Plants that slit steel and plastic strip wind it into narrow coils. Each coil lies flat on a pallet and must go upright onto a machine's mandrel. Two people do this today, and injure backs and strip edges. A builder of handling equipment wants a hand-guided manipulator arm, standing on the floor beside the machine, with which one operator lifts a coil, turns it upright and brings it anywhere round the stand.

Coils measure 900 mm outside with a 280 mm bore and are up to 40 mm wide. Only the upper face is free, the outer windings must not be squeezed, and the far end of the bore must stay open for the mandrel. The roof may carry nothing. Each bay has dry compressed air but no spare electrical supply. If the air fails, neither arm nor coil may drop.

The builder is a steel fabrication and machining shop. It has no foundry or press tools, and its wide frames may come out 2 mm off in width.

| Target | Limit |
|---|---|
| Load | 180 kg at every reach |
| Reach from the turning axis | at least 3.6 m |
| Swing round the stand | full circle |
| Lifting stroke | at least 1.5 m |
| Tipping | 90°, flat to upright |
| Lowest pick | coil's top face 180 mm above floor |
| Air supply | 6.5 to 8 bar |
| Steady hand push | at most 60 N |
| Coil attachment | EN 13155; held 5 minutes after air loss |
| Headroom | 4.7 m |
| Footprint | at most 1.2 m square |
| Installed mass | at most 1,250 kg |
| Volume | 60 a year |
| Build cost | at most €30,000 |

**Design reasoning**

## What the arm has to carry

I set the reach at 4.0 m: 2,400 mm links, 250 mm to a vertical elbow axis, and a 1,350 mm forearm. The coil weighs 1.77 kN. Elbow head, forearm and tool add an estimated 250 kg.

- **Lift:** 430 kg × 9.81 × 2.4 m, plus links and cylinders, is about 12.2 kN m with the links level.
- **Forearm sideways:** tool, coil and forearm put about 4.3 kN m of torque into the boom. An upright coil turned outward has its middle 0.3 m off the swivel axis, which raises this to 4.8 kN m.
- **Arm straight out:** about 18 kN m overturns the slew bearings.

## Carrying the weight without a motor

| Choice | Taken | Rejected, and why |
|---|---|---|
| Balance | air cylinders | a counterweight at 0.8 m needs 1.5 t, and cannot follow the change from empty to full |
| Lift guide | parallelogram | a carriage on a mast jams or drags under 18 kN m |
| Cylinders | two, 200 mm bore | one pushing cylinder needs at least 250 mm and loads the boom pivot with 34 kN |
| Boom | closed 120 × 120 × 8 mm tube | two flat bars twist too far under the forearm |
| Coil grip | vacuum plate and short spigot | an expanding mandrel fills the bore; rim jaws squeeze windings |

The parallelogram keeps the elbow axis upright. The lifting torque then depends on the links alone, so 180 kg is allowed at every reach. The upper cylinder pulls and the lower one pushes, and their forces nearly cancel at the boom pivot.

The boom's shear stress is 4.8 kN m / (2 × 112² × 8) = 24 MPa. It twists about 0.73°, which lowers the tool by 17 mm.

## Force against need, axis by axis

Air figures are at 7 bar, before friction.

| Axis | Needed | Given |
|---|---|---|
| Slew | hand push | brake 2 × 0.4 × 4,200 N × 0.182 m = 610 N m |
| Lift, level | 12.2 kN m | 20.6 kN × 0.340 + 22.0 kN × 0.364 = 15.0 kN m |
| Lift, top | 11.0 kN m | 13.4 kN m |
| Elbow | hand push | brake 2 × 0.4 × 2,100 N × 0.172 m = 290 N m |
| Swivel | hand push | no brake |
| Tilt, upright | about 0.4 kN m | two 80 mm bores × 148 mm arm = 1.0 kN m |

The lift needs up to 5.8 bar in its cylinders, at the top. A 6.5 bar supply leaves 0.7 bar for valves and friction.

Slew, elbow and swivel each turn in two taper roller bearings, back to back. At the slew, 18 kN m over 149 mm between bearing middles is 121 kN, against a catalogue static rating of about 280 kN. The links' hubs hold two needle bearings 177 mm apart. The worst carries 29 kN of its 88 kN.

The swivel stub has 45 mm journals. With 40 mm its root would have an estimated fatigue margin of only 1.26, where 1.5 is usual. The larger stub has 35% more section modulus at its flange and 49% more at the upper bearing. Less 5% for corners that are sharper for their size, the margin is 1.26 × 1.35 × 0.95 = 1.6. That is too little above 1.5 for an estimate to show it.

## When the air fails

Trapped air alone is springy and can leak. Each lift cylinder therefore has a blocking valve and a spring-applied 25 kN rod lock. The locks hold 25 × (0.340 + 0.364) = 17.6 kN m level and 15.7 kN m at the top, 1.4 times the load. Springs also close the slew and elbow brakes. Blocking valves in all four tilt ports hold the plate, but only by trapped air. Unless a leak test shows that an upright coil stays up, the tilt cylinders need rod locks too. A 5 l tank keeps control air for lowering the arm.

## Holding a coil by one face

The innermost vacuum zone lies between 336 and 474 mm diameter. At −0.45 bar it holds 87,800 mm² × 0.045 = 3.95 kN, 2.2 times the load; EN 13155 asks for two. Upright, friction at 0.5 would leave a factor of only 1.1. A 278 mm spigot, 24 mm proud of the plate, therefore carries the coil by its bore, and vacuum takes only the tipping moment. It enters the bore by about 21 mm and leaves the mandrel the rest, in a 25 mm coil only 4 mm. In coils under 21 mm it would block the far end and strike the pallet. Narrow coils therefore need a shorter spigot; its length depends on the narrowest coil and on the grip that the mandrel needs, both of which the buyer must name.

The plate is aluminium and weighs 27 kg; in steel it would weigh 79 kg, all of it lifted and tipped.

## Standing on the floor

The column is a 355.6 × 6.35 mm tube. The slew axis stands 450 mm off its centre on a bolted head, which leaves union, lock nut and isolator reachable from below. The offset adds about 3.5 kN m, and the foot then sees 21.5 kN m / 598,000 mm³ = 36 MPa. A saddle plate through the tube spreads the head's side load round its wall.

## Made from stock, trued after welding

At 60 a year, patterns and dies would eat into the €30,000. Structure comes from plate, tube and bar, and one hub and one caliper design serve several places.

| Family | Material | Process and what it asks |
|---|---|---|
| Plates, lugs, gussets | S355 | laser or plasma; flat outlines, gusset corners cut away for the welds |
| Boom, posts, forearm, frames | S355 tube | sawn; straight cuts and mitres |
| Hubs, neck, bosses | S355 | turned; critical bores finished after welding where they must line up |
| Spindles, swivel stub | 42CrMo4 | turned and ground; run-outs at shoulders |
| Pivot pins | 16MnCr5 | turned, case-hardened, ground; threaded ends stay soft |
| Barrels, caps, pistons | 6061-T6 | turned; barrels honed and hard-anodised |
| Piston rods | hardened shaft steel | turned, ground, black-chromed |
| Suction plate | 6061-T6 | laser-cut, grooved on a router |
| Boxes, covers | DC01 | laser-cut, folded |
| Seal rings | sponge rubber | cut from sheet |

Shim packs make up the 2 mm by which a wide fork may be off. Bearings, seals, valves, rod locks, unions, tilt cylinders and brake cylinders are bought.

## Air lines through turning joints

The machine needs no electricity. Supply rises through a rotary union and the slew spindle to the turret cabinet, so slewing has no end. A sheathed loom runs over the boom, down through elbow, post and forearm, and through a four-way union to the tool. Elbow buffers stop at ±150° and protect the loom. Vacuum hoses loop round the tilt pivot.

## Assembly and service

Anchor the column; bolt on head, slew unit and turret. Pin links and elbow head, then the cylinders. Screw the forearm on from below, fit the cabinet, hang the tool frame, and fit carrier, tilt cylinders and tool box. Pull hoses, leak-test, set the slew axis plumb with four jack screws, and grout.

Once the elbow's brake caliper is off and the loom unplugged, forearm and elbow disc come off with eight screws while the bearings stay in place. Before work on the arm, the isolator is locked and the bleed valve empties the cylinders; the rod locks hold.

## Check against the brief

| Target | Verdict |
|---|---|
| 180 kg at every reach | 5.6 bar needed at the bottom of travel and 5.8 at the top, before friction; not shown until valve losses and friction are worked out to stay under 0.7 bar; to be proved at 6.5 bar |
| Reach | met, 4.0 m with the links level and 3.76 m at the top |
| Full circle | met, 360° without a stop, on a rotary union |
| Stroke | 2,400 × (sin 26° + sin 17°) = 1,750 mm at the tool, but missed for an operator on the floor, who can use about 1,200 mm |
| Tipping | met, 90° |
| Lowest pick | met, 150 mm |
| Air supply | to be tested at 6.5 bar |
| Hand push | to be tested; in the lift, 60 N × 2.4 m / (15.0 kN m / 7 bar) is only 0.07 bar, so seal friction and regulator error have to be worked out first |
| EN 13155 holding force | 2.2 times by calculation, on the innermost zone; to be tested on wound coils |
| Held 5 minutes | missed for leaky coils: the lift opens only at −0.75 bar, as −0.6 bar would allow half the leak, and 8.5 l × (0.75 − 0.45) bar / 5 min allows 0.51 l/min of free air |
| Headroom | met, about 4.2 m with the loom |
| Footprint | met, 1.0 m square |
| Mass | met: 950 kg from the main members, nearer 1.1 t with every fitting |
| Volume | suited to 60 a year; jigs for reaming, but no dies or patterns |
| Cost | not costed; shared parts and stock sections serve it, but bought parts and shop hours must be priced before release |

Weak spots, all still open:

- The handles rise with the tool, so an operator on the floor can use only about the lower 1,200 mm of stroke. Longer handles with a second set of controls must reach 1,500 − 1,200 = 300 mm lower; their clearance to plate and coil has to be worked out. The present set stays for the lowest pick, where its buttons are 0.8 m above the floor and the new ones only 0.5 m.
- A coil must rise about 175 mm from the lowest position before it can be tipped clear of the floor. A valve that bars tilting below that height must be added.
- A leaky coil must be lowered as soon as the whistle sounds. The vacuum store must grow to 5 min / (0.75 − 0.45) bar = 17 l for each l/min that the leakiest coil is measured to lose, which adds weight at the tool that must still rise at 6.5 bar. The lift must stay locked for any coil that leaks faster; the running ejector hides such a leak, so each coil needs a drop test on the pallet, with the plate shut off from ejector and store.
- The swivel does not lock. It needs a drag pad like the elbow's, to keep an upright coil from swinging on.
- The fatigue margin of 1.6 at the root of the swivel stub is an estimate, still to be tested; stress and notch effect there must be calculated in full beforehand. A break there drops tool and coil.

Open points, none of them in the model that follows yet:

- These hold up its release: vacuum store and lift lock, handles and their second controls, swivel drag pad, tilt height valve, leak test of the tilt cylinders, proof of the swivel stub, the sums for the lift's valve losses, friction and regulator error, and the pricing.
- The shorter spigot can come later, but before the first narrow coil.

design.py (build123d, millimetres) builds the pieces and their assembly, and ends with product, the parts list, where each made piece names the folder of its shop programs. Its other words: bodies: what moves as one, the first standing still; joins: how the copies of a body hold; joints: a tree, each at 0 in the pose drawn; stops: copies that meet at the end of a range; loops: pins that close a linkage; cables: drawn only; order: each copy with the way it comes from, and how far; show: about six seconds of the product at work; stands: false if it is held, hung or bolted down; mounted: what a wall, door or bench holds; carries: the load of its use; yearly: how many are made in a year; spec: the ratings, loads, sizes and flows of such a product; drives: what moves each axis; tools: tool points with their payload. Part 1 of 5:

FILE: design.py
"""Air-balanced column manipulator with a vacuum tool that lifts coils and tips them through 90 degrees."""

import math
import re
from functools import cache

from build123d import *


# ---- pose, degrees
SLEW, ELBOW, SWIVEL, TILT = -71, 52, -51, 90
LIFT_RANGE = (-17, 26)  # 1,750 mm at the tool
ELBOW_SWING = 150

# ---- threads and fasteners
G18, G14, G38, G12 = 9.73, 13.16, 16.66, 20.96  # ISO 228 pipe threads
PITCH = {5: 0.8, 6: 1, 8: 1.25, 10: 1.5, 12: 1.75, 16: 2, 20: 2.5, 24: 3, G18: 0.907, G14: 1.337, G38: 1.337, G12: 1.814}
CLEAR = {5: 5.5, 6: 6.6, 8: 9, 10: 11, 12: 13.5, 16: 17.5, 20: 22}
CAP_HEAD = {5: (8.5, 4), 6: (10, 5), 8: (13, 6), 10: (16, 8), 12: (18, 10), 16: (24, 14)}  # ISO 4762: head, key
BUTTON_HEAD = {6: (10.5, 3.3, 4), 8: (14, 4.4, 5)}  # ISO 7380: head, height, key
HEX_HEAD = {12: (18, 7.5), 20: (30, 12.5)}  # ISO 4017: across flats, height
WASHER = {8: (8.4, 16, 1.6), 10: (10.5, 20, 2), 20: (21, 37, 3)}  # ISO 7089
WELD_PLAY = 0.4  # round a piece that is welded into a hole
RUN = 0.03  # off a pin that slides into a bored hole
PILOT = 0.1  # off a spigot in a machined hole
HOUSING_FIT, SHAFT_FIT = 0.03, 0.02  # N7 under an outer ring, m5 over an inner one, g5 under one that is adjusted
BALL_FIT = 0.012  # m5 and M7, which leave a ball bearing its play
DOWEL_FIT = 0.012  # m6 in a reamed hole
BUSH_FIT, ROD_FIT = (0.05, 0.03), 0.04  # ISO 3547: a wrapped bush in an H7 seat, over its bore and outside; an f7 rod, under its size
RUN_OUT = (2, 0.6, 15)  # for the grinding wheel, after DIN 509 E: width ahead of its radius, off the diameter, and degrees of its ramp
SEAL_BITE, SLEEVE_STRETCH = 0.8, 0.04  # a lip on its running face; a rubber sleeve on its core
VENT = 6

# ---- bearings: bore, outside, width, width of the outer ring, radius of the cone's corner
SLEW_BEARING, ELBOW_BEARING, SWIVEL_BEARING = (100, 150, 32, 24, 2), (70, 110, 25, 19, 1.5), (45, 75, 20, 15.5, 1)
SLEW_SEAL, ELBOW_SEAL, SWIVEL_SEAL = (120, 150, 12), (85, 110, 12), (55, 75, 8)
SLEW_NUT, ELBOW_NUT, SWIVEL_NUT = (100, 2, 130, 18), (70, 2, 92, 14), (45, 1.5, 65, 11)  # thread, pitch, outside, height
SLEW_SEAT, ELBOW_SEAT, SWIVEL_SEAT = 48, 39, 30  # depth for bearing and seal
SLEW_PROUD, SLEEVE_PROUD = 20, 2  # the slew nut stands clear of the head, where a spanner reaches it
NUT_SCREW = (6, 8)
NEEDLE, NEEDLE_FIT, PIVOT_SEAL_W, HUB_SPACER = (40, 50, 30), 0.02, 4, (49.8, 42)  # N6; the loaded forearm puts 29 kN on a boom bearing, a third of its static rating
SWIVEL_RING, RING_GAP, RING_GROOVE = (78, 68, 2.5), 12, 2.65  # DIN 472 grooves: the shoulders in a bore that is reamed right through
TILT_BEARING = (25, 52, 15)

# ---- column and offset head
BASE, BASE_T, BASE_R = 1000, 20, 60
ANCHOR_PITCH, ANCHOR_HOLE, BASE_HOLE = 450, 30, 330
JACK_SCREW, JACK_AT = (20, 40), 370  # four set the slew axis plumb before the plate is grouted
COLUMN_D, COLUMN_WALL, COLUMN_TOP = 355.6, 6.35, 2130
COLUMN_VENT = (112.5, 60)  # angle and height
CAP_T, CAP_R, EYE_THREAD = 20, 175, 24
GUSSET_T, GUSSET_H, GUSSET_TOP, LONG_GUSSET, SHORT_GUSSET = 8, 390, 75, 400, 230
FLANGE_X, FLANGE_W, FLANGE_T, FLANGE_Z = -190, 380, 20, 1560
SADDLE_T, SADDLE_Z, SADDLE_HOLE = 12, 1570, 270  # it goes through the column, level with the foot of the head's cheeks, and keeps the tube round
HEAD_BOLT_Y, HEAD_BOLT_ROWS = 158, (50, 210, 370, 530)
HEAD_DOWEL, HEAD_DOWEL_HOLE, HEAD_DOWEL_Z, HEAD_WINDOW, HEAD_WINDOW_ZS = (16, 40), 16.25, 290, (200, 170, 30), (220, 445)
ISOLATOR_AT = (35, 1925)  # inside a cheek, from the slew axis and the floor
OFFSET, HEAD_TOP, HEAD_TOP_T, HEAD_W, HEAD_NOSE = 450, 2200, 25, 290, 165
HEAD_CHEEK_Y, HEAD_CHEEK_T = 121, 10

# ---- slew
NECK_D, NECK_H, NECK_BORE = 230, 200, 136
NECK_SPIGOT, NECK_SPIGOT_H, NECK_PCD, NECK_SCREWS = 166, 8, 196, 12
DISC_T, SLEW_DISC_D, DISC_SPIGOT_H, DISC_SCREWS = 8, 410, 5, 6
SPINDLE_Z, SPINDLE_BORE = 2150, 19.2
SLEW_STAY_X, TOOL_STAY_X, STAY_T, STAY_H, TORQUE_PIN_D, TORQUE_PIN_Z = 120, 44, 6, 36, 8, -45  # a fork keeps each rotary union from turning
SPINDLE_FLANGE, SPINDLE_FLANGE_T, SPINDLE_SPIGOT, TURRET_PCD, TURRET_SCREWS = 200, 30, 60, 160, 8

# ---- turret
TURRET_Z, TURRET_BASE, TURRET_BASE_T = 2455, (260, 420), 25
POST, POST_H, POST_Y, POST_CAP_T = (200, 80, 6), 950, 155, 4
POST_HOLE, POST_HOLE_AT = 20, (-55, 770)
POST_GUSSET, POST_GUSSET_X = (60, 240, 8), 80  # at both inner corners of each post
BOSS_D, BOSS_L, FORK_GAP = 62, 88, 224
CABINET, CABINET_Y, CABINET_Z, DOOR_DEPTH = (250, 400, 135), -345, 2685, 15
RAIL = (330, 40, 8)
DRUM_D, DRUM_L, DRUM_NECK, DRUM_AT, DRUM_PORTS = 100, 163, 12, (-40, 2970), (65, 125)
DRUM_STUD, DRUM_PAD = 10, (40, 10)
RESERVE_D, RESERVE_L, RESERVE_X, RESERVE_GAP, RESERVE_FOOT = 160, 300, -5, 30, (76, 5, 50)  # 5 l behind the cabinet; foot: width, thickness, pitch of its screws

# ---- parallelogram
BOOM_Z, LINK_DROP, LINK_L, ELBOW_OUT = 3030, 165, 2400, 250
BOOM, BOOM_TAIL, END_CAP_T = (120, 120, 8), 55, 3  # a closed tube: it takes the forearm's 4.3 kN m as torque
CLAMP, CLAMP_XS, CLAMP_Y, CLAMP_Z = (30, 48, 37), range(300, 2200, 470), 12, 24  # hose clamps on the boom
BAR, BAR_Y = (30, 60, 4), 88
PIN_D, HUB_D, END_PLAY = 40, 70, 0.4
PIN_THREAD_L = 23  # in both ends of a pin, which stay soft that far
THRUST_T, END_WASHER_D, END_WASHER_T = 2, 60, 6
# Packs of DIN 988 shims are made up to each fork as welded: the wide forks may be 2 mm off, those of the lugs 1 mm
HUB_SHIM, EYE_SHIM = (PIN_D, 50, 2), (30, 42, 1)  # they leave a hub its end play, and a rod end's ball none
END_SHIM, LUG_PIN_SHORT = (20, 28, 2), 3  # the end washers nip a wide fork by 0.1, and clamp lugs, spacers and ball solid
UPPER_TAIL_Z, UPPER_PIN = 340, (1500, 285)  # from the boom's pivot
LOWER_TAIL_Z, LOWER_PIN = -365, (1600, -240)
LUG_PAD, LUG_BASE, LUG_R, LUG_T, LUG_GAP, LUG_PIN_D = (280, 90, 15), 220, 40, 12, 47, 30

# ---- lift cylinders
BORE, BARREL_D, BARREL_L = 200, 210, 640
CAP_THREAD, CAP_PITCH, CAP_RIM, CAP_SCREWED, CAP_IN = 204, 2, 18, 22, 42
CAP_GROOVE, CAP_GROOVE_AT = (193.6, 4.9), 31
NOSE_D, NOSE_L, PORT_R, CAP_SPANNER_HOLE = 80, 50, 80, 8
ROD_LOCK, ROD_LOCK_PCD, ROD_LOCK_GRIP = (125, 115), 104, 105  # sunk in the front cap, with its nose outside
GLAND_D, GLAND_IN, WIPER = 138, 156, (50, 58, 6)
UPPER_TAIL, LOWER_TAIL, TAIL_PLATE, TAIL_SCREWS, TAIL_SPIGOT, TAIL_LUG_Y = 110, 272, (120, 140, 15), (92, 112), 40, 31
PISTON_L, PISTON_PLAY, PISTON_SEAL, GUIDE_BAND = 50, 0.8, (188, 8, 8), (197, 15, 26)  # groove: floor, width, place
ROD_D, ROD_L, ROD_THREAD, ROD_THREAD_L, ROD_PITCH = 50, 852, 30, 56, 2
ROD_NECK, ROD_LEAD = (45, 28), 10  # the lips of seal and wiper pass this end untouched, and ride up a cone of 14 degrees
ROD_HOLE, ROD_HOLE_AT = 12, 14  # a pin spanner holds the rod by its neck while its nuts are tightened
ROD_BUSH, ROD_SEAL, ROD_SEAL_AT = (50, 55, 40), (50, 60, 7), 4
CUSHION, JAM_NUT = (110, 60, 10), (46, 15)
BIG_EYE = dict(bore=30, wide=37, eye=25, head=70, ball=50.8, reach=110, deep=51, neck=40, flats=41, hexagon=15)
BIG_EYE_AT = 130  # from the rod's shoulder

# ---- elbow
ELBOW_CHEEK_T, ELBOW_CHEEK_X, ELBOW_CHEEK_Z = 20, -315, (2800, 3095)
WALL_X, WALL_T, WALL_TOP = -90, 20, 3060
BEARING_PLATE, LOW_PLATE_Z, TOP_PLATE_Z = (170, 145, 50), 2778, 3020
CAGE_ROOM, ELBOW_WAY = (100, 5), 71  # behind the cup of a 32014 X, and a grease gap round the spindle
WEB_T, WEB_Y = 20, 54
ELBOW_DISC_D, ELBOW_DISC_Z = 390, 2738
ELBOW_FLANGE, ELBOW_FLANGE_T, ELBOW_SPIGOT, ELBOW_BORE, ELBOW_TOP = 164, 18, 90, 25, 3040
ELBOW_SCREW_AT = (70, 14)  # two beside each face of the post, put in from below
PEG, PEG_R, PEG_SCREWS, PEG_DOWEL, BUFFER_XS, FIN_T, FIN_GAP = (36, 36, 25), 102, 18, (10, 30), (108, 78), 15, 3  # the elbow's stop
DRAG_AT, DRAG_D, DRAG_L, DRAG_BORE, DRAG_GAP, DRAG_PAD_L, DRAG_SCREW_SIZE, DRAG_TAPPED = 138, 34, 90, 20, 3, 25, (24, 20), 28  # a sprung pad keeps the free elbow from drifting
DRAG_SPRING = dict(wire=3, outer=19, active_coils=10, free_length=68, fitted_length=48)  # 400 N
POST_HUB_D, POST_HUB_FLATS, POST_HUB_Z = 150, 120, 2600  # 10 mm of land all round the post, for an 8 mm fillet in which a pick cycles 34 MPa
POST_HUB_FLANGE_T, POST_HUB_FLOOR, POST_HUB_WAY, DROP_WALL = 16, 30, 60, 8
ARM, ARM_Z, ARM_L, ARM_TIP = (100, 100, 5), 2176, 1350, 60
KNEE_PLATE, KNEE_WAY, HAND_HOLE, HAND_HOLE_X = (150, 108, 10), 40, (50, 0, 58), 130  # a division plate in the mitre
COUPLING, COUPLING_X, COUPLING_DROP, COUPLING_SCREWS = (50, 40, 45), -85, 27, 30  # the loom's plug, behind the tip cover

# ---- parking brakes, applied by springs and released by air. Each caliper slides in four bushes along two shoulder screws, and its weight takes it off the disc
CALIPER_X, CALIPER_W, CALIPER_Z, CALIPER_STEP, THROAT, THROAT_X = (-48, 78), 96, (-29, 32), (48, 27), 14, 28
GUIDE_X, GUIDE_Y, GUIDE_BUSH = 63, 33, (16, 18, 15)
GUIDE_SCREW = (16, 60, 12, 18)  # ISO 7379: shoulder, its length, thread, its length
PAD_D, PAD_T, PAD_GAP = 36, 6, 1
SLEW_PAD_R, ELBOW_PAD_R, CALIPER_LUG_T, CALIPER_LUG_W = 182, 172, 20, 40
BRAKE = dict(side=95.5, holes=72, rod=20, thread=12, out=10, port=8.2, stroke=10, bore=80)  # ISO 21287
SLEW_BRAKE_L, ELBOW_BRAKE_L, BRAKE_TAPPED = 104, 64, 18

# ---- swivel
SWIVEL_PAD, STUB_SCREWS, STUB_SPIGOT = (116, 76, 15), (72, 50), 30
STUB_FLANGE, STUB_FLANGE_T, STUB_BORE, STUB_END, UNION_THREAD = 112, 15, 22, 1873, 24
SWIVEL_D, SWIVEL_Z = 90, (1890, 2050)

# ---- tool frame
BEAM, BEAM_L, BEAM_X, BEAM_Z = (140, 80, 5), 600, 12, 1940
LEG, LEG_Y, LEG_LEAN = (60, 40, 4), 270, 10
LEG_HOSE, LEG_SENSE, TIE_ZS = (-4, 26.5), (-13, 22.5), (420, 560, 700)
TANK_BOSS, TANK_Y, TANK_WAY = (32, 12), 182, 12  # beam and legs are welded tight, and store 7.5 l of vacuum
PIVOT_X, PIVOT_Z, FOOT_R, FOOT_H = -105, 1025, 52, 130
PIVOT_FLANGE_T, PIVOT_FLANGE_FLATS, PIVOT_SPIGOT, PIVOT_SCREWS = 18, 90, 58, 55
FLANGE_DOWEL, FLANGE_DOWEL_HOLE, FLANGE_DOWEL_R, FLANGE_DOWEL_IN = (6, 32), 6.2, 38, 12
DRUM_TAB, TOOL_DRUM_X, DRUM_TAB_Y = (85, 50, 10), -115, 57
BOW_D, BOW_WALL, BOW_X, BOW_Y, BOW_Z, BOW_R = 26.9, 2.6, 215, 200, (1330, 1785), 60
BOW_ARM_Y, BOW_ARM_T = 80, 8
GRIP_OUT, GRIP_D, GRIP_BAR_D, STRAP_T, STRAP_ZS = 105, 32, 22, 6, (1338, 1700)
PANEL, PANEL_Z, BUTTONS_Z, HAND_VALVE_Z, STOP_VALVE_Z = (56, 320, 6), 1537, 1525, 1668, 1405
BOW_TUBE, BOW_TIE_ZS, TIE_NOTCH, TIE = 16, (1440, 1540, 1640), (3, 8), (4.8, 1.3)
TOOL_BOX, TOOL_BOX_Z, COVER_DEPTH, COVER_PLAY = (320, 200, 115), 1925, 24, 0.5
BOX_PAD = (24, 58, 10)
KNOB_PANEL, KNOB_PANEL_T, PANEL_SCREW_X, PANEL_SCREW_AT = (224, 68, 44), 3, 50, 31  # gauge and knobs stay in the box when its cover comes off

# ---- tilt
LEVER, LEVER_ANGLE, LEVER_Y, LEVER_T = 225, 35, 228, 10
TILT_Y, TILT_TOP, EAR_T, EAR_R = 255, (140, 1930), 10, 18
EAR_GAP = 51.5  # the rear eye swings free in a fork that is welded 1 mm narrow and painted
TILT_CYLINDER = dict(bore=80, side=94, long=528, cap=43, holes=72, collar=45, rod=25, out=46, thread=20, stud=40, stroke=400)  # ISO 15552
REAR_EYE = dict(reach=36, plate=14, bore=16, wide=49.6)  # ISO 15552 MP4
EYE_LAND = 4  # under the heads of its screws
SMALL_EYE = dict(bore=20, wide=25, eye=18, head=46, ball=34.9, reach=77, deep=33, neck=27.5, flats=30, hexagon=10)
TILT_NUT, STOP_T, STOP_STUD_D, STUD_THREAD_L = (30, 10), 10, 17, 16
LEVER_BOSS_D, LEVER_BOSS_L = 34, 25
PIN_WASHER = (24, 8.4, 2)  # ISO 7093 M8
PIVOT_TUBE, PIVOT_TUBE_L, AXLE_IN, AXLE_SEAT, AXLE_COLLAR, SET_SCREW_Y = (40, 10), 496, 55, 58, 32, 205
FRAME, FRAME_TUBE, PLATE_OUT = (450, 640), (40, 40, 3), 150

# ---- suction plate
PLATE_D, PLATE_HOLE, PLATE_T = 860, 250, 20
PLATE_THREAD = (13.5, 2)  # depth, and pitches drilled deeper: the drill's point stays clear of the vacuum face
# The upright coil hangs by its 280 mm bore on a short spigot, which leaves the rest of the bore to the mandrel. Vacuum then bears only its tipping moment, 90 N m.
# At -0.45 bar the innermost zone alone holds 950 N m of that, and 3.95 kN with the plate flat: 2.2 times the rated load
SPIGOT_D, SPIGOT_L, SPIGOT_SUNK, SPIGOT_LEAD, SPIGOT_SCREWS = 278, 27, 3, (4, 7), 6
SEAL_RINGS, SEAL_W, SEAL_H, SEAL_SUNK, SEAL_SQUEEZE = (320, 490, 660, 830), 16, 12, 5, 3.5
RAIL_SCREW_YS, SCREW_WAY = (-180, 0, 180), 18
ZONE_PORTS = [(90, -182), (255, -135), (360, -100)]
SENSE_PORT = (150, -165)  # in the innermost zone, which every coil covers
COIL = (900, 280, 35)

# ---- boxes and air gear
SHEET, VALVE_PLATE_T, VALVE_H = 1.5, 6, 40
GROMMET, LARGE_GROMMET, GROMMET_PLAY = (20, 15, 24), (25, 19, 30), 0.2
GROMMET_HOLE = GROMMET[0] + GROMMET_PLAY
CABINET_SCREWS = [(x, y) for x in (-95, 45) for y in (-165, 165)]
CABINET_WAYS = {name: (92, y) for name, y in dict(supply=-115, lower=-65, upper=-25, slew=16, lower_hold=44, upper_hold=72, elbow=100, loom=128).items()}
LARGE_WAYS, SMALL_WAYS = list(CABINET_WAYS.values())[:3], list(CABINET_WAYS.values())[3:]
RESERVE_WAYS, PLATE_WAY = [(10, -37), (10, 25)], 28  # through the valve plate and the back
HINGE_Y, HINGE_PLAY, LOCK_X, LOCK_GRIP = 130, 0.4, -92, 20.2
BOX_SCREW_X, BOX_SCREW_PITCH = 88, 40
BOX_SCREWS = [(i * BOX_SCREW_X, BEAM_Z - TOOL_BOX_Z + j * BOX_SCREW_PITCH / 2) for i in (-1, 1) for j in (-1, 1)]
BOX_WAYS = dict(loom=(-122, -75), vacuum=(122, -58), signals=(-122, -42))
BOX_SIDE_YS, THIN_PAIR, COVER_SCREW_X, COVER_SCREW_AT = (70, 44, 18, -8), 10, 130, 16
COVER_XS, COVER_Y = (-30, -90, 30, 90), -58  # the gauge, the rate knob, and the regulators for the empty tool and the heaviest coil
VALVES = {  # size, and the push-in ports of the front face: x, y, tube
    "isolator": ((50, 110), dict(outlet=(0, ISOLATOR_AT[0], 16))),
    "filter": ((80, 60), dict(inlet=(22, -15, 16), main=(-15, -15, 16), tool=(-32, 15, 8), reserve=(2, 15, 8))),
    "booster": ((80, 60), dict(inlet=(-15, -5, 16), lower=(15, -14, 16), upper=(15, 10, 16), pilot=(-22, 19, 8))),
    "guard": ((140, 80), dict(loom=(0, 22, 14), tool=(-47, -15, 8), pilot=(55, 10, 8), reserve=(-30, -30, 8), bleed=(12, -32, 4), lower_sense=(36, -16, 4), upper_sense=(42, -4, 4),
                              elbow=(58, -6, 6), upper_hold=(58, -20, 6), lower_hold=(48, -30, 6), slew=(28, -32, 6))),
    "bleed": ((50, 100), dict(inlet=(2, 42, 4))),
    "island": ((140, 120), dict(loom=(-20, 12, 14), ejector=(10, -3, 8), gauge=(-30, -50, 4), sense=(-55, -9, 4), grip=(-55, -19, 4), release=(-55, -29, 4),
                                to1=(-52, -50, 4), from1=(-42, -50, 4), to2=(25, -50, 4), from2=(35, -50, 4), to3=(50, -50, 4), from3=(60, -50, 4))),
    "ejector": ((130, 40), dict(inlet=(0, 0, 8))),
    "distributor": ((70, 40), dict(zone1=(18, 8, 8), zone2=(-18, -8, 8), zone3=(0, 0, 8))),
    "buttons": ((44, 120), {}),
    "hand": ((36, 44), {}),
    "stop": ((44, 50), {}),
}
CABINET_GEAR = [("filter", -45, -85), ("booster", -45, 10), ("guard", -30, 100), ("bleed", 35, -105)]
BOX_GEAR = [("island", 0, 28), ("ejector", 0, -58)]
PANEL_GEAR = [("buttons", BUTTONS_Z), ("hand", HAND_VALVE_Z), ("stop", STOP_VALVE_Z)]
DISTRIBUTOR_AT = (75, -70)

# ---- worked out
RISE, SINK = (Align.CENTER, Align.CENTER, Align.MIN), (Align.CENTER, Align.CENTER, Align.MAX)
SIDES = (-1, 1)
NECK_TOP = HEAD_TOP + NECK_H
SLEW_LOW, SLEW_HIGH = HEAD_TOP - NECK_SPIGOT_H + SLEW_SEAT, NECK_TOP + DISC_SPIGOT_H - SLEW_SEAT  # bearing shoulders
ELBOW_LOW, ELBOW_HIGH = LOW_PLATE_Z + ELBOW_SEAT, TOP_PLATE_Z - ELBOW_SEAT
SWIVEL_LOW, SWIVEL_HIGH = SWIVEL_Z[0] + SWIVEL_SEAT, SWIVEL_Z[1] - SWIVEL_SEAT
POST_Z = TURRET_Z + TURRET_BASE_T
HUB_L = FORK_GAP - 2 * (HUB_SHIM[2] + THRUST_T) - END_PLAY
HUB_SEAT = HUB_L / 2 - 0.5  # where its seals end
HUB_SPACER_L = 2 * (HUB_SEAT - PIVOT_SEAL_W - NEEDLE[2])
DROP = (*ARM[:2], DROP_WALL)
PIN_ZS = [BOOM_Z, BOOM_Z - LINK_DROP, BOOM_Z + UPPER_TAIL_Z, BOOM_Z + LOWER_TAIL_Z]
ARM_UNDER = ARM_Z - ARM[1] / 2
BEAM_UNDER, BEAM_REAR, BEAM_FRONT = BEAM_Z - BEAM[1] / 2, BEAM_X + BEAM[0] / 2, BEAM_X - BEAM[0] / 2
LEG_L = (BEAM_UNDER - PIVOT_Z) / math.cos(math.radians(LEG_LEAN)) - FOOT_H
RAIL_X, STILE_Y, FRAME_TOP = (FRAME[0] - FRAME_TUBE[0]) / 2, (FRAME[1] - FRAME_TUBE[0]) / 2, FRAME_TUBE[1] - PLATE_OUT
PLATE_SCREWS = [(s * RAIL_X, y) for s in SIDES for y in RAIL_SCREW_YS] + [(0, s * STILE_Y) for s in SIDES]
PANEL_Y = BOW_Y - BOW_D / 2 - PANEL[0] / 2
DRUM_WAYS = [(-POST_Y - POST[1] / 2 - DRUM_PAD[1] - port - CABINET_Y, DRUM_AT[0] + POST[0] / 2) for port in DRUM_PORTS]  # in the cabinet's roof


def polar(r, angle):
    return r * math.cos(math.radians(angle)), r * math.sin(math.radians(angle))


def ring(pcd, count):
    return [polar(pcd / 2, 360 * (k + 0.5) / count) for k in range(count)]


def square(a, b=None):
    return [(i * a / 2, j * (b or a) / 2) for i in SIDES for j in SIDES]


def tangent(point, centre, r, side):
    """Where a line from point touches a circle, on its left (1) or right (-1)."""
    dx, dy = point[0] - centre[0], point[1] - centre[1]
    x, y = polar(r, math.degrees(math.atan2(dy, dx) - side * math.acos(r / math.hypot(dx, dy))))
    return centre[0] + x, centre[1] + y


def tight(d):
    return d - HOUSING_FIT


def fixings(kind, x=0, y=0):
    w, h = VALVES[kind][0]
    return [(x + s * (w / 2 - 6), y + s * (h / 2 - 6)) for s in SIDES]


LEVER_EYE = polar(LEVER, LEVER_ANGLE)
PEG_BOLTS, PEG_PIN = [(PEG_R + PEG[0] / 4, s * PEG_SCREWS / 2) for s in SIDES], (PEG_R - PEG[0] / 4, 0)
ELBOW_BOLTS = [p for x, y in (ELBOW_SCREW_AT, ELBOW_SCREW_AT[::-1]) for p in square(2 * x, 2 * y)]
SPIGOT_BOLTS = ring((SPIGOT_D + PLATE_HOLE) / 2, SPIGOT_SCREWS)
RESERVE_BOLTS = [(RESERVE_X + s * RESERVE_FOOT[2] / 2, y) for s in SIDES for _, y in CABINET_SCREWS[:2]]
GUIDES = [(GUIDE_X, s * GUIDE_Y) for s in SIDES]
KNEE_CUT = KNEE_PLATE[2] / math.sqrt(2)  # from the knee to each tube's mitre
EYE_TO_NUT = SMALL_EYE["reach"] + TILT_NUT[1]
TILT_FRONT = REAR_EYE["reach"] + TILT_CYLINDER["long"]
TILT_SHORT = math.dist(TILT_TOP, (PIVOT_X + LEVER_EYE[0], PIVOT_Z + LEVER_EYE[1]))  # pin to pin, plate flat
STOP_STUD_L = round(TILT_SHORT - EYE_TO_NUT - TILT_FRONT - STOP_T - 0.05, 1)
HEAD_BOLTS = [(s * HEAD_BOLT_Y, z) for s in SIDES for z in HEAD_BOLT_ROWS]
HEAD_DOWELS = [(s * HEAD_BOLT_Y, HEAD_DOWEL_Z) for s in SIDES]
JACKS = square(2 * ANCHOR_PITCH, 2 * JACK_AT)
ANCHORS = [(i * ANCHOR_PITCH, j * ANCHOR_PITCH) for i in (-1, 0, 1) for j in (-1, 0, 1) if i or j]


# ================================================================ sketches and features that many pieces share


def outline(*corners):
    """A flat outline through corners (x, y) or (x, y, radius)."""
    points = [c[:2] for c in corners]
    if sum(a[0] * b[1] - a[1] * b[0] for a, b in zip(points, points[1:] + points[:1])) < 0:
        points.reverse()
    with BuildSketch() as sketch:
        Polygon(*points, align=None)
        for x, y, r in (c for c in corners if len(c) == 3):
            fillet(sketch.vertices().sort_by_distance((x, y, 0))[0], r)
    return sketch.sketch


def turned(*corners):
    """Half a section about z through corners (diameter, z) or (diameter, z, chamfer)."""
    plain, points = [Vector(c[0] / 2, c[1]) for c in corners], []
    for k, (p, c) in enumerate(zip(plain, corners)):
        points += [p + (q - p).normalized() * c[2] for q in (plain[k - 1], plain[(k + 1) % len(plain)])] if len(c) == 3 else [p]
    with BuildSketch(Plane.XZ) as sketch:
        Polygon(*[(p.X, p.Y) for p in points], align=None)
    return sketch.sketch


def hollow_section(plane, w, h, wall):
    """EN 10219 rectangular tube."""
    with BuildSketch(plane) as sketch:
        RectangleRounded(w, h, 2 * wall)
        RectangleRounded(w - 2 * wall, h - 2 * wall, wall, mode=Mode.SUBTRACT)
    return sketch.sketch


def hexagon(flats, z=0):
    with BuildSketch(Plane.XY.offset(z)) as sketch:
        RegularPolygon(flats / 2, 6, major_radius=False)
    return sketch.sketch


def at(origin, z=(0, 0, 1), x=None):
    return Location(Plane(origin, x_dir=x, z_dir=z))


def holes(d, places, deep=200):
    """Holes along z, deep to each side of their places."""
    with Locations(*places):
        Cylinder(d / 2, 2 * deep, mode=Mode.SUBTRACT)


def core(size):
    return round((size - PITCH[size]) * 10 + 0.3) / 10


def tapped(size, places, deep, pitches=3):
    """Blind threads down from their places, drilled so many pitches deeper."""
    with Locations(*places):
        Cylinder(size / 2, deep, align=SINK, mode=Mode.SUBTRACT)
        Cylinder(core(size) / 2, deep + pitches * PITCH[size], align=SINK, mode=Mode.SUBTRACT)


def flat_ring(outer, inner, thick):
    with BuildPart() as part:
        with BuildSketch():
            Circle(outer / 2)
            Circle(inner / 2, mode=Mode.SUBTRACT)
        extrude(amount=thick)
    return part.part


def tube_cap(section, thick):
    with BuildPart() as part:
        with BuildSketch():
            RectangleRounded(section[0] - section[2], section[1] - section[2], 1.5 * section[2])
        extrude(amount=thick)
    return part.part


def tray(w, h, deep):
    """Sheet folded up on four sides at a radius of one thickness, with relieved corners."""
    with BuildPart() as part:
        for plane, across, along in ((Plane.XZ, w, h), (Plane.YZ, h, w)):
            with BuildSketch(plane):
                RectangleRounded(across, 2 * deep, 2 * SHEET, align=(Align.CENTER, Align.MIN))
                with Locations((0, deep)):
                    RectangleRounded(across - 2 * SHEET, 2 * deep - 2 * SHEET, SHEET, mode=Mode.SUBTRACT)
                    Rectangle(across, deep, align=(Align.CENTER, Align.MIN), mode=Mode.SUBTRACT)
            extrude(amount=along / 2 - 2 * SHEET, both=True)
            with BuildSketch(plane):
                with Locations(*[(s * (across - SHEET) / 2, 3 * SHEET) for s in SIDES]):
                    Rectangle(SHEET, deep - 3 * SHEET, align=(Align.CENTER, Align.MIN))
            extrude(amount=along / 2 - SHEET - 0.2, both=True)
    return part.part


# ================================================================ column and offset head


@cache
def make_base_plate():
    with BuildPart() as part:
        with BuildSketch():
            RectangleRounded(BASE, BASE, BASE_R)
        extrude(amount=BASE_T)
        holes(ANCHOR_HOLE, ANCHORS)
        holes(JACK_SCREW[0], JACKS)
        holes(BASE_HOLE, [(0, 0)])
    return part.part


@cache
def make_column():
    with BuildPart() as part:
        add(flat_ring(COLUMN_D, COLUMN_D - 2 * COLUMN_WALL, SADDLE_Z - BASE_T))
        holes(VENT, [at((*polar(COLUMN_D / 2, COLUMN_VENT[0]), COLUMN_VENT[1]), (*polar(1, COLUMN_VENT[0]), 0))], 20)
    return part.part


@cache
def make_column_top():
    return flat_ring(COLUMN_D, COLUMN_D - 2 * COLUMN_WALL, COLUMN_TOP - CAP_T - SADDLE_Z - SADDLE_T)


def gusset(long):
    with BuildPart() as part:
        extrude(outline((15, 0), (long, 0), (long, 20), (GUSSET_TOP, GUSSET_H, 50), (0, GUSSET_H), (0, 15)), GUSSET_T)
    return part.part


@cache
def make_long_gusset():
    return gusset(LONG_GUSSET)


@cache
def make_short_gusset():
    return gusset(SHORT_GUSSET)


@cache
def make_column_cap():
    with BuildPart() as part:
        with BuildSketch():
            Circle(CAP_R)
            Rectangle(-FLANGE_X, 2 * CAP_R, align=(Align.MAX, Align.CENTER))
        extrude(amount=CAP_T)
        holes(EYE_THREAD, [(0, 0)])
    return part.part


@cache
def make_saddle():
    with BuildPart() as part:
        with BuildSketch():
            Circle(COLUMN_D / 2)
            Rectangle(-FLANGE_X, COLUMN_D, align=(Align.MAX, Align.CENTER))
        extrude(amount=SADDLE_T)
        holes(SADDLE_HOLE, [(0, 0)])
    return part.part


def bolting_plate(hole, dowel):
    with BuildPart() as part:
        with BuildSketch():
            RectangleRounded(FLANGE_W, HEAD_TOP - FLANGE_Z, 20, align=(Align.CENTER, Align.MIN))
            with Locations(*[(0, z) for z in HEAD_WINDOW_ZS]):
                RectangleRounded(*HEAD_WINDOW, mode=Mode.SUBTRACT)
        extrude(amount=FLANGE_T)
        holes(hole, HEAD_BOLTS)
        holes(dowel, HEAD_DOWELS)
    return part.part


@cache
def make_column_flange():
    return bolting_plate(20, HEAD_DOWEL[0])


@cache
def make_head_back():
    return bolting_plate(CLEAR[20], HEAD_DOWEL_HOLE)


HEAD_ROOT = OFFSET + FLANGE_X - 2 * FLANGE_T  # from the slew axis to the back plate


@cache
def make_head_cheek():
    low = FLANGE_Z + 10 - HEAD_TOP + HEAD_TOP_T
    with BuildPart() as part:
        extrude(outline((HEAD_ROOT, 0), (10 - HEAD_NOSE, 0), (10 - HEAD_NOSE, -50, 20), (HEAD_ROOT - 20, low), (HEAD_ROOT, low)), HEAD_CHEEK_T)
        holes(5, [(ISOLATOR_AT[0] - y, ISOLATOR_AT[1] - HEAD_TOP + HEAD_TOP_T + x) for x, y in fixings("isolator")])
    return part.part


@cache
def make_head_top():
    with BuildPart() as part:
        extrude(outline((HEAD_ROOT, -HEAD_W / 2), (HEAD_ROOT, HEAD_W / 2), (-HEAD_NOSE, HEAD_W / 2, 20), (-HEAD_NOSE, -HEAD_W / 2, 20)), HEAD_TOP_T)
        holes(NECK_SPIGOT + WELD_PLAY, [(0, 0)])
        holes(CLEAR[16], ring(NECK_PCD, NECK_SCREWS))
    return part.part


# ================================================================ slew


@cache
def make_neck():
    seat, top = tight(SLEW_BEARING[1]), NECK_H + DISC_SPIGOT_H
    low, high = SLEW_LOW - HEAD_TOP, SLEW_HIGH - HEAD_TOP
    with BuildPart() as part:
        revolve(turned((seat, -NECK_SPIGOT_H, 1), (NECK_SPIGOT, -NECK_SPIGOT_H, 1), (NECK_SPIGOT, 0), (NECK_D, 0, 1), (NECK_D, NECK_H, 1), (NECK_SPIGOT, NECK_H), (NECK_SPIGOT, top, 1),
                       (seat, top, 1), (seat, high), (NECK_BORE, high), (NECK_BORE, low), (seat, low)), Axis.Z)
        tapped(16, [at((x, y, 0), (0, 0, -1)) for x, y in ring(NECK_PCD, NECK_SCREWS)], 30)
        tapped(8, [(x, y, NECK_H) for x, y in ring(NECK_PCD, DISC_SCREWS)], 16)
    return part.part


def thread_end(size, pitch, tip, long, way=1):
    """Corners of a male thread from its tip, with lead-in and relief."""
    end, relief = tip + way * long, size - 1.5 * pitch
    return [(size, tip, 0.75 * pitch), (size, end - way * 3 * pitch), (relief, end - way * 3 * pitch), (relief, end)]


def journal(bearing, start, shoulder):
    """Corners of a ground journal: the adjusted cone slides on from start, the other is pressed up to the shoulder."""
    d, way = bearing[0], math.copysign(1, shoulder - start)
    wide, under, angle = RUN_OUT
    step, groove = shoulder - way * bearing[2], shoulder - way * (wide + bearing[4])
    floor = groove + way * (under + SHAFT_FIT) / 2 / math.tan(math.radians(angle))
    return [(d - SHAFT_FIT, start), (d - SHAFT_FIT, step), (d + SHAFT_FIT, step), (d + SHAFT_FIT, groove), (d - under, floor), (d - under, shoulder)]


def round_run_out(part, bearing, shoulder):
    """The run-out meets the shoulder in the largest radius that the cone clears."""
    fillet(part.edges().filter_by(GeomType.CIRCLE).sort_by_distance((0, (bearing[0] - RUN_OUT[1]) / 2, shoulder))[0], bearing[4])


SLEW_JOURNAL = (30, SLEW_HIGH + SLEW_BEARING[2] - SPINDLE_Z)


@cache
def make_slew_spindle():
    threaded, shoulder = SLEW_JOURNAL
    face = TURRET_Z - SPINDLE_Z
    under, top, spigot = face - SPINDLE_FLANGE_T, face + TURRET_BASE_T - 1, SPINDLE_SPIGOT - WELD_PLAY
    with BuildPart() as part:
        revolve(turned((SPINDLE_BORE, 0), *thread_end(*SLEW_NUT[:2], 0, threaded), *journal(SLEW_BEARING, *SLEW_JOURNAL), (SLEW_SEAL[0], shoulder, 2), (SLEW_SEAL[0], under),
                       (SPINDLE_FLANGE, under, 1), (SPINDLE_FLANGE, face, 1), (spigot, face), (spigot, top, 1), (SPINDLE_BORE, top)), Axis.Z)
        round_run_out(part, SLEW_BEARING, shoulder)
        holes(G12, [(0, 0, 0), (0, 0, top)], 18)  # the bore is the air passage
        holes(16, [(x, y, face) for x, y in ring(TURRET_PCD, TURRET_SCREWS)], SPINDLE_FLANGE_T)
    return part.part


def union_stay(span):
    with BuildPart() as part:
        with BuildSketch():
            with Locations((0, -10)):
                Rectangle(span, STAY_H, align=(Align.CENTER, Align.MIN))
                SlotCenterToCenter(24, TORQUE_PIN_D + 1.5, rotation=90, mode=Mode.SUBTRACT)
        extrude(amount=STAY_T)
    return part.part


@cache
def make_slew_stay():
    return union_stay(2 * HEAD_CHEEK_Y - HEAD_CHEEK_T)


def seal_sleeve(bearing, seal, seat, proud=SLEEVE_PROUD):
    long = seat - bearing[2] + proud
    with BuildPart() as part:
        revolve(turned((bearing[0] + PILOT, 0, 0.5), (seal[0], 0, 1), (seal[0], long, 1), (bearing[0] + PILOT, long, 0.5)), Axis.Z)
    return part.part


@cache
def make_slew_sleeve():
    return seal_sleeve(SLEW_BEARING, SLEW_SEAL, SLEW_SEAT, SLEW_PROUD)


@cache
def make_slew_disc():
    with BuildPart() as part:
        add(flat_ring(SLEW_DISC_D, NECK_SPIGOT + WELD_PLAY, DISC_T))
        holes(CLEAR[8], ring(NECK_PCD, DISC_SCREWS))
    return part.part


@cache
def make_caliper():
    floor, (low, high), (step_x, step_z) = -DISC_T / 2 - PAD_GAP - PAD_T, CALIPER_Z, CALIPER_STEP
    with BuildPart() as part:
        with Locations((CALIPER_X[0], 0, low)):
            Box(CALIPER_X[1] - CALIPER_X[0], CALIPER_W, high - low, align=(Align.MIN, Align.CENTER, Align.MIN))
        with Locations((step_x, 0, step_z)):
            Box(CALIPER_W, CALIPER_W, high, align=(Align.MIN, Align.CENTER, Align.MIN), mode=Mode.SUBTRACT)
        with BuildSketch(Plane.XZ):
            with Locations((THROAT_X + THROAT / 2, 0)):
                SlotOverall(200, THROAT, align=(Align.MAX, Align.CENTER))
        extrude(amount=CALIPER_W, both=True, mode=Mode.SUBTRACT)
        with Locations((0, 0, floor)):
            Cylinder(PAD_D / 2, 100, align=RISE, mode=Mode.SUBTRACT)
        tapped(8, [(x, y, high) for x, y in square(BRAKE["holes"])], BRAKE_TAPPED)
        holes(GUIDE_BUSH[1], GUIDES)
    return part.part


@cache
def make_caliper_lug():
    """A hook round the brake cylinder, from the turret or the elbow head out to the guide screws."""
    root, inner, outer, tip = BEARING_PLATE[1] / 2 - ELBOW_PAD_R, CALIPER_W / 2 + 2, CALIPER_X[1] + 4, CALIPER_W / 2
    back = -inner - CALIPER_LUG_W
    with BuildPart() as part:
        extrude(outline((root, back + 8), (root + 8, back), (outer, back, 30), (outer, tip, 8), (inner, tip, 8), (inner, -inner, 5), (root + 18, -inner), (root, -inner - 18)), CALIPER_LUG_T)
        holes(GUIDE_SCREW[2], GUIDES)
    return part.part


@cache
def make_brake_pad():
    with BuildPart() as part:
        revolve(turned((0, 0), (PAD_D - 0.2, 0, 0.5), (PAD_D - 0.2, PAD_T, 0.5), (0, PAD_T)), Axis.Z)
    return part.part


PAD_FACE = DISC_T / 2 + PAD_GAP
HOLDER_L, HOLDER_STUD_L, SPANNER_HOLE = CALIPER_Z[1] - BRAKE["out"] - PAD_FACE - PAD_T, 17, 5


@cache
def make_pad_holder():
    d, tip, size = PAD_D - PILOT, HOLDER_L + HOLDER_STUD_L, BRAKE["thread"]
    with BuildPart() as part:
        revolve(turned((0, 0), (d, 0, 0.5), (d, HOLDER_L, 0.5), *thread_end(size, PITCH[size], tip, HOLDER_STUD_L, -1)[::-1], (0, tip)), Axis.Z)
        holes(SPANNER_HOLE, ring(25, 2))
    return part.part


# ================================================================ turret


@cache
def make_turret_base():
    with BuildPart() as part:
        with BuildSketch():
            RectangleRounded(*TURRET_BASE, 20)
        extrude(amount=TURRET_BASE_T)
        holes(SPINDLE_SPIGOT, [(0, 0)])
        holes(CLEAR[16], ring(TURRET_PCD, TURRET_SCREWS))
    return part.part


@cache
def make_post():
    with BuildPart() as part:
        extrude(hollow_section(Plane.XY, *POST), POST_H)
        holes(BOSS_D + WELD_PLAY, [at((0, 0, z - POST_Z), (0, 1, 0)) for z in PIN_ZS])
        holes(POST_HOLE, [at((POST_HOLE_AT[0], 0, POST_HOLE_AT[1]), (0, 1, 0))])
    return part.part


@cache
def make_drum_pad():
    return flat_ring(DRUM_PAD[0], DRUM_STUD, DRUM_PAD[1])


@cache
def make_post_cap():
    return tube_cap(POST, POST_CAP_T)


@cache
def make_pin_boss():
    with BuildPart() as part:
        revolve(turned((PIN_D, 0, 1), (BOSS_D, 0, 0.5), (BOSS_D, BOSS_L, 0.5), (PIN_D, BOSS_L, 1)), Axis.Z)
    return part.part


@cache
def make_post_gusset():
    wide, high, thick = POST_GUSSET
    with BuildPart() as part:
        extrude(outline((8, 0), (wide, 0), (wide, 10), (6, high), (0, high), (0, 8)), thick)
    return part.part


@cache
def make_cabinet_rail():
    with BuildPart() as part:
        with BuildSketch():
            with Locations((5 - CABINET[0] / 2, 0)):
                RectangleRounded(RAIL[0], RAIL[1], 5, align=(Align.MIN, Align.CENTER))
        extrude(amount=RAIL[2])
        holes(8, [(x, 0) for x, y in CABINET_SCREWS + RESERVE_BOLTS if y > 0])
    return part.part


@cache
def make_cabinet():
    with BuildPart() as part:
        add(tray(*CABINET))
        holes(CLEAR[8], CABINET_SCREWS, 5)
        holes(GROMMET_HOLE, SMALL_WAYS + RESERVE_WAYS, 5)
        holes(LARGE_GROMMET[0] + GROMMET_PLAY, LARGE_WAYS, 5)
        holes(GROMMET_HOLE, [at((x, CABINET[1] / 2, z), (0, 1, 0)) for x, z in DRUM_WAYS], 5)
    return part.part


@cache
def make_cabinet_door():
    with BuildPart() as part:
        add(tray(*CABINET[:2], DOOR_DEPTH))
        with BuildSketch():
            with Locations((-LOCK_X, 0)):
                Circle(19.2 / 2)  # 19 mm cam lock, with two flats
                Rectangle(20, 16.2, mode=Mode.INTERSECT)
        extrude(amount=SHEET, mode=Mode.SUBTRACT)
    return part.part


@cache
def make_lock_keeper():
    with BuildPart() as part:
        extrude(outline((0, -12), (12, -12, 3), (12, 12, 3), (0, 12)), 3)
    return part.part


def valve_plate(left, right, high, size, screws, gear):
    with BuildPart() as part:
        with BuildSketch():
            with Locations(((left + right) / 2, 0)):
                RectangleRounded(right - left, high, 8)
        extrude(amount=VALVE_PLATE_T)
        holes(CLEAR[size], screws)
        holes(5, [p for valve in gear for p in fixings(*valve)])
    return part.part


@cache
def make_cabinet_plate():
    with BuildPart() as part:
        add(valve_plate(-112, 64, 370, 8, CABINET_SCREWS, CABINET_GEAR))
        holes(PLATE_WAY, RESERVE_WAYS)
    return part.part


# ================================================================ parallelogram


@cache
def make_hub():
    """One bore for both needle bearings and their seals; it is packed with grease."""
    d, end = NEEDLE[1] - NEEDLE_FIT, HUB_L / 2
    with BuildPart() as part:
        revolve(turned((d, -end, 0.8), (HUB_D, -end, 1), (HUB_D, end, 1), (d, end, 0.8)), Axis.Z)
    return part.part


@cache
def make_hub_spacer():
    d, bore = HUB_SPACER
    with BuildPart() as part:
        revolve(turned((bore, 0), (d, 0, 0.5), (d, HUB_SPACER_L, 0.5), (bore, HUB_SPACER_L)), Axis.Z)
    return part.part


def pivot_pin(d, long):
    with BuildPart() as part:
        revolve(turned((0, -long / 2), (d - RUN, -long / 2, 1), (d - RUN, long / 2, 1), (0, long / 2)), Axis.Z)
        tapped(12, [at((0, 0, s * long / 2), (0, 0, s)) for s in SIDES], PIN_THREAD_L)
    return part.part


TURRET_FORK, ELBOW_FORK, LUG_FORK = FORK_GAP + 2 * BOSS_L, FORK_GAP + 2 * ELBOW_CHEEK_T, LUG_GAP + 2 * LUG_T
TURRET_PIN_L, ELBOW_PIN_L, LUG_PIN_L = TURRET_FORK - 2 * END_SHIM[2], ELBOW_FORK - 2 * END_SHIM[2], LUG_FORK - LUG_PIN_SHORT


@cache
def make_turret_pin():
    return pivot_pin(PIN_D, TURRET_PIN_L)


@cache
def make_elbow_pin():
    return pivot_pin(PIN_D, ELBOW_PIN_L)


@cache
def make_lug_pin():
    with BuildPart() as part:
        add(pivot_pin(LUG_PIN_D, LUG_PIN_L))
        holes(core(12), [(0, 0)])
    return part.part


@cache
def make_thrust_washer():
    return flat_ring(BOSS_D, PIN_D + 0.3, THRUST_T)


@cache
def make_end_washer():
    return flat_ring(END_WASHER_D, CLEAR[12], END_WASHER_T)


@cache
def make_eye_spacer():
    wide = (LUG_GAP - BIG_EYE["wide"]) / 2 - EYE_SHIM[2]
    with BuildPart() as part:
        revolve(turned((LUG_PIN_D + 0.2, 0, 0.3), (38, 0, 0.3), (38, wide, 0.3), (LUG_PIN_D + 0.2, wide, 0.3)), Axis.Z)
    return part.part


@cache
def make_boom():
    with BuildPart() as part:
        extrude(hollow_section(Plane.YZ.offset(-BOOM_TAIL), *BOOM), LINK_L + 2 * BOOM_TAIL)
        holes(HUB_D + WELD_PLAY, [at((x, 0, 0), (0, 1, 0)) for x in (0, LINK_L)])
        holes(6, [(x, 0, BOOM[1] / 2) for x in CLAMP_XS], 10)
    return part.part


@cache
def make_boom_cap():
    return tube_cap(BOOM, END_CAP_T)


@cache
def make_lug_pad():
    with BuildPart() as part:
        with BuildSketch():
            RectangleRounded(*LUG_PAD[:2], 20)
        extrude(amount=LUG_PAD[2])
    return part.part


def boom_lug(pin_z):
    foot = BOOM[1] / 2 + LUG_PAD[2] - abs(pin_z)
    knees = [(s * LUG_BASE / 2, foot + 12) for s in SIDES]
    left, right = tangent(knees[0], (0, 0), LUG_R, 1), tangent(knees[1], (0, 0), LUG_R, -1)
    with BuildPart() as part:
        with BuildSketch():
            add(outline((-LUG_BASE / 2, foot), (LUG_BASE / 2, foot), knees[1], right, left, knees[0]))
            Circle(LUG_R)
        extrude(amount=LUG_T)
        holes(LUG_PIN_D, [(0, 0)])
    return part.part


@cache
def make_upper_lug():
    return boom_lug(UPPER_PIN[1])


@cache
def make_lower_lug():
    return boom_lug(LOWER_PIN[1])


BAR_START = 20  # from the pivot to the bar's sawn end


@cache
def make_lower_bar():
    with BuildPart() as part:
        extrude(hollow_section(Plane.YZ.offset(BAR_START), *BAR), LINK_L - 2 * BAR_START)
        holes(HUB_D, [at((x, 0, 0), (0, 1, 0)) for x in (0, LINK_L)])
        holes(VENT, [(100, 0, -BAR[1] / 2)], 10)
    return part.part


# ================================================================ lift cylinders


def tail_lug(long):
    r = HUB_D / 2 + 15
    with BuildPart() as part:
        with BuildSketch():
            Circle(r)
            Rectangle(long, 2 * r, align=(Align.MIN, Align.CENTER))
        extrude(amount=LUG_T)
        holes(HUB_D + WELD_PLAY, [(0, 0)])
    return part.part


@cache
def make_short_tail_lug():
    return tail_lug(UPPER_TAIL)


@cache
def make_long_tail_lug():
    return tail_lug(LOWER_TAIL)


@cache
def make_tail_plate():
    with BuildPart() as part:
        with BuildSketch():
            RectangleRounded(*TAIL_PLATE[:2], 14)
        extrude(amount=TAIL_PLATE[2])
        holes(TAIL_SPIGOT + WELD_PLAY, [(0, 0)])
        holes(CLEAR[12], square(*TAIL_SCREWS))
    return part.part


@cache
def make_barrel():
    def mouth(z, way):
        thread, relief = z + way * CAP_SCREWED, z + way * (CAP_SCREWED + 5)
        return [(CAP_THREAD, z), (CAP_THREAD, thread), (CAP_THREAD + 0.4, thread), (CAP_THREAD + 0.4, relief), (BORE, relief, 1)]

    with BuildPart() as part:
        revolve(turned((BARREL_D, 0, 0.5), (BARREL_D, BARREL_L, 0.5), *mouth(BARREL_L, -1), *mouth(0, 1)[::-1]), Axis.Z)
    return part.part

def cap_plug():
    """Corners of what both caps have, from the rim's outer edge to the inner face; z = 0 is the barrel's end."""
    spigot, relief, (floor, wide) = BORE - PILOT, CAP_THREAD - 1.5 * CAP_PITCH, CAP_GROOVE
    return [(BARREL_D, -CAP_RIM, 2), (BARREL_D, 0, 0.5), (relief, 0), (relief, 4), (CAP_THREAD, 4), (CAP_THREAD, CAP_SCREWED - 2, 1.5), (spigot, CAP_SCREWED - 2),
            (spigot, CAP_GROOVE_AT), (floor, CAP_GROOVE_AT), (floor, CAP_GROOVE_AT + wide), (spigot, CAP_GROOVE_AT + wide), (spigot, CAP_IN, 1)]


def cap_port():
    holes(core(G12), [(-PORT_R, 0, 0)])
    holes(G12, [(-PORT_R, 0, -CAP_RIM)], 14)


@cache
def make_rear_cap():
    with BuildPart() as part:
        revolve(turned((0, -CAP_RIM - 4), (TAIL_SPIGOT, -CAP_RIM - 4, 1), (TAIL_SPIGOT, -CAP_RIM), *cap_plug(), (0, CAP_IN)), Axis.Z)
        cap_port()
        tapped(12, [at((x, y, -CAP_RIM), (0, 0, -1)) for x, y in square(*TAIL_SCREWS)], 28)
    return part.part


LOCK_FLOOR = ROD_LOCK[1] - CAP_RIM
BUSH_FLOOR = LOCK_FLOOR + 1 + ROD_BUSH[2]


@cache
def make_front_cap():
    way, groove, pocket = ROD_D + 0.6, BUSH_FLOOR + ROD_SEAL_AT, ROD_LOCK[0]
    with BuildPart() as part:
        revolve(turned((pocket, -CAP_RIM, 1), *cap_plug(), (GLAND_D, CAP_IN), (GLAND_D, GLAND_IN, 2), (way, GLAND_IN, 1), (way, groove + ROD_SEAL[2] + 0.4), (ROD_SEAL[1], groove + ROD_SEAL[2] + 0.4),
                       (ROD_SEAL[1], groove), (way, groove), (way, BUSH_FLOOR), (ROD_BUSH[1], BUSH_FLOOR), (ROD_BUSH[1], LOCK_FLOOR, 1), (pocket, LOCK_FLOOR)), Axis.Z)
        cap_port()
        tapped(8, [at((x, y, LOCK_FLOOR), (0, 0, -1)) for x, y in ring(ROD_LOCK_PCD, 4)], 22)
        holes(CAP_SPANNER_HOLE, [(x, y, -CAP_RIM) for x, y in ring(2 * PORT_R, 2)], 10)
    return part.part


@cache
def make_piston():
    d = BORE - PISTON_PLAY
    grooves = [c for floor, wide, z in (PISTON_SEAL, GUIDE_BAND) for c in ((d, z), (floor, z), (floor, z + wide), (d, z + wide))]
    with BuildPart() as part:
        revolve(turned((ROD_THREAD, 0, 0.5), (d, 0, 1), *grooves, (d, PISTON_L, 1), (ROD_THREAD, PISTON_L, 1)), Axis.Z)
    return part.part


ROD_RING_AT = -12


@cache
def make_piston_rod():
    tail, spigot, tip, neck = -PISTON_L - JAM_NUT[1] - 4, ROD_THREAD - 0.05, ROD_L + ROD_THREAD_L, ROD_L - ROD_NECK[1]
    with BuildPart() as part:
        revolve(turned((0, tail), *thread_end(ROD_THREAD, ROD_PITCH, tail, 26), (spigot, tail + 26), (spigot, ROD_RING_AT - 1.7), (26, ROD_RING_AT - 1.7), (26, ROD_RING_AT + 1.7), (spigot, ROD_RING_AT + 1.7),
                       (spigot, 0), (ROD_D - ROD_FIT, 0, 1), (ROD_D - ROD_FIT, neck - ROD_LEAD), (ROD_NECK[0], neck), (ROD_NECK[0], ROD_L, 1.5),
                       *thread_end(ROD_THREAD, ROD_PITCH, tip, ROD_THREAD_L, -1)[::-1], (0, tip)), Axis.Z)
        holes(ROD_HOLE, [at((0, 0, ROD_L - ROD_HOLE_AT), (0, 1, 0))])
    return part.part


@cache
def make_cushion():
    return flat_ring(*CUSHION)


# ================================================================ elbow and forearm


@cache
def make_elbow_cheek():
    front, (low, high) = WALL_X - WALL_T, ELBOW_CHEEK_Z
    with BuildPart() as part:
        extrude(outline((front, low - BOOM_Z), (front, WALL_TOP - BOOM_Z), (front - 70, high - BOOM_Z, 40), (ELBOW_CHEEK_X, high - BOOM_Z, 50), (ELBOW_CHEEK_X, low - BOOM_Z, 60)), ELBOW_CHEEK_T)
        holes(PIN_D, [(-ELBOW_OUT, 0), (-ELBOW_OUT, -LINK_DROP)])
    return part.part


ELBOW_DISC_MID = ELBOW_DISC_Z + DISC_T / 2


@cache
def make_elbow_wall():
    with BuildPart() as part:
        with BuildSketch():
            RectangleRounded(FORK_GAP + 2 * ELBOW_CHEEK_T + 24, WALL_TOP - LOW_PLATE_Z, 8, align=(Align.CENTER, Align.MIN))
        extrude(amount=WALL_T)
    return part.part


@cache
def make_stop_fin():
    with BuildPart() as part:
        with Locations((-PEG_R, 0)):
            Box(PEG[0], LOW_PLATE_Z - ELBOW_DISC_Z - DISC_T - FIN_GAP, FIN_T, align=(Align.CENTER, Align.MAX, Align.MIN))
    return part.part


@cache
def make_drag_housing():
    with BuildPart() as part:
        revolve(turned((DRAG_BORE, 0, 0.5), (DRAG_D, 0, 1), (DRAG_D, DRAG_L, 1), (DRAG_BORE, DRAG_L)), Axis.Z)
        tapped(DRAG_SCREW_SIZE[0], [(0, 0, DRAG_L)], DRAG_TAPPED)
    return part.part
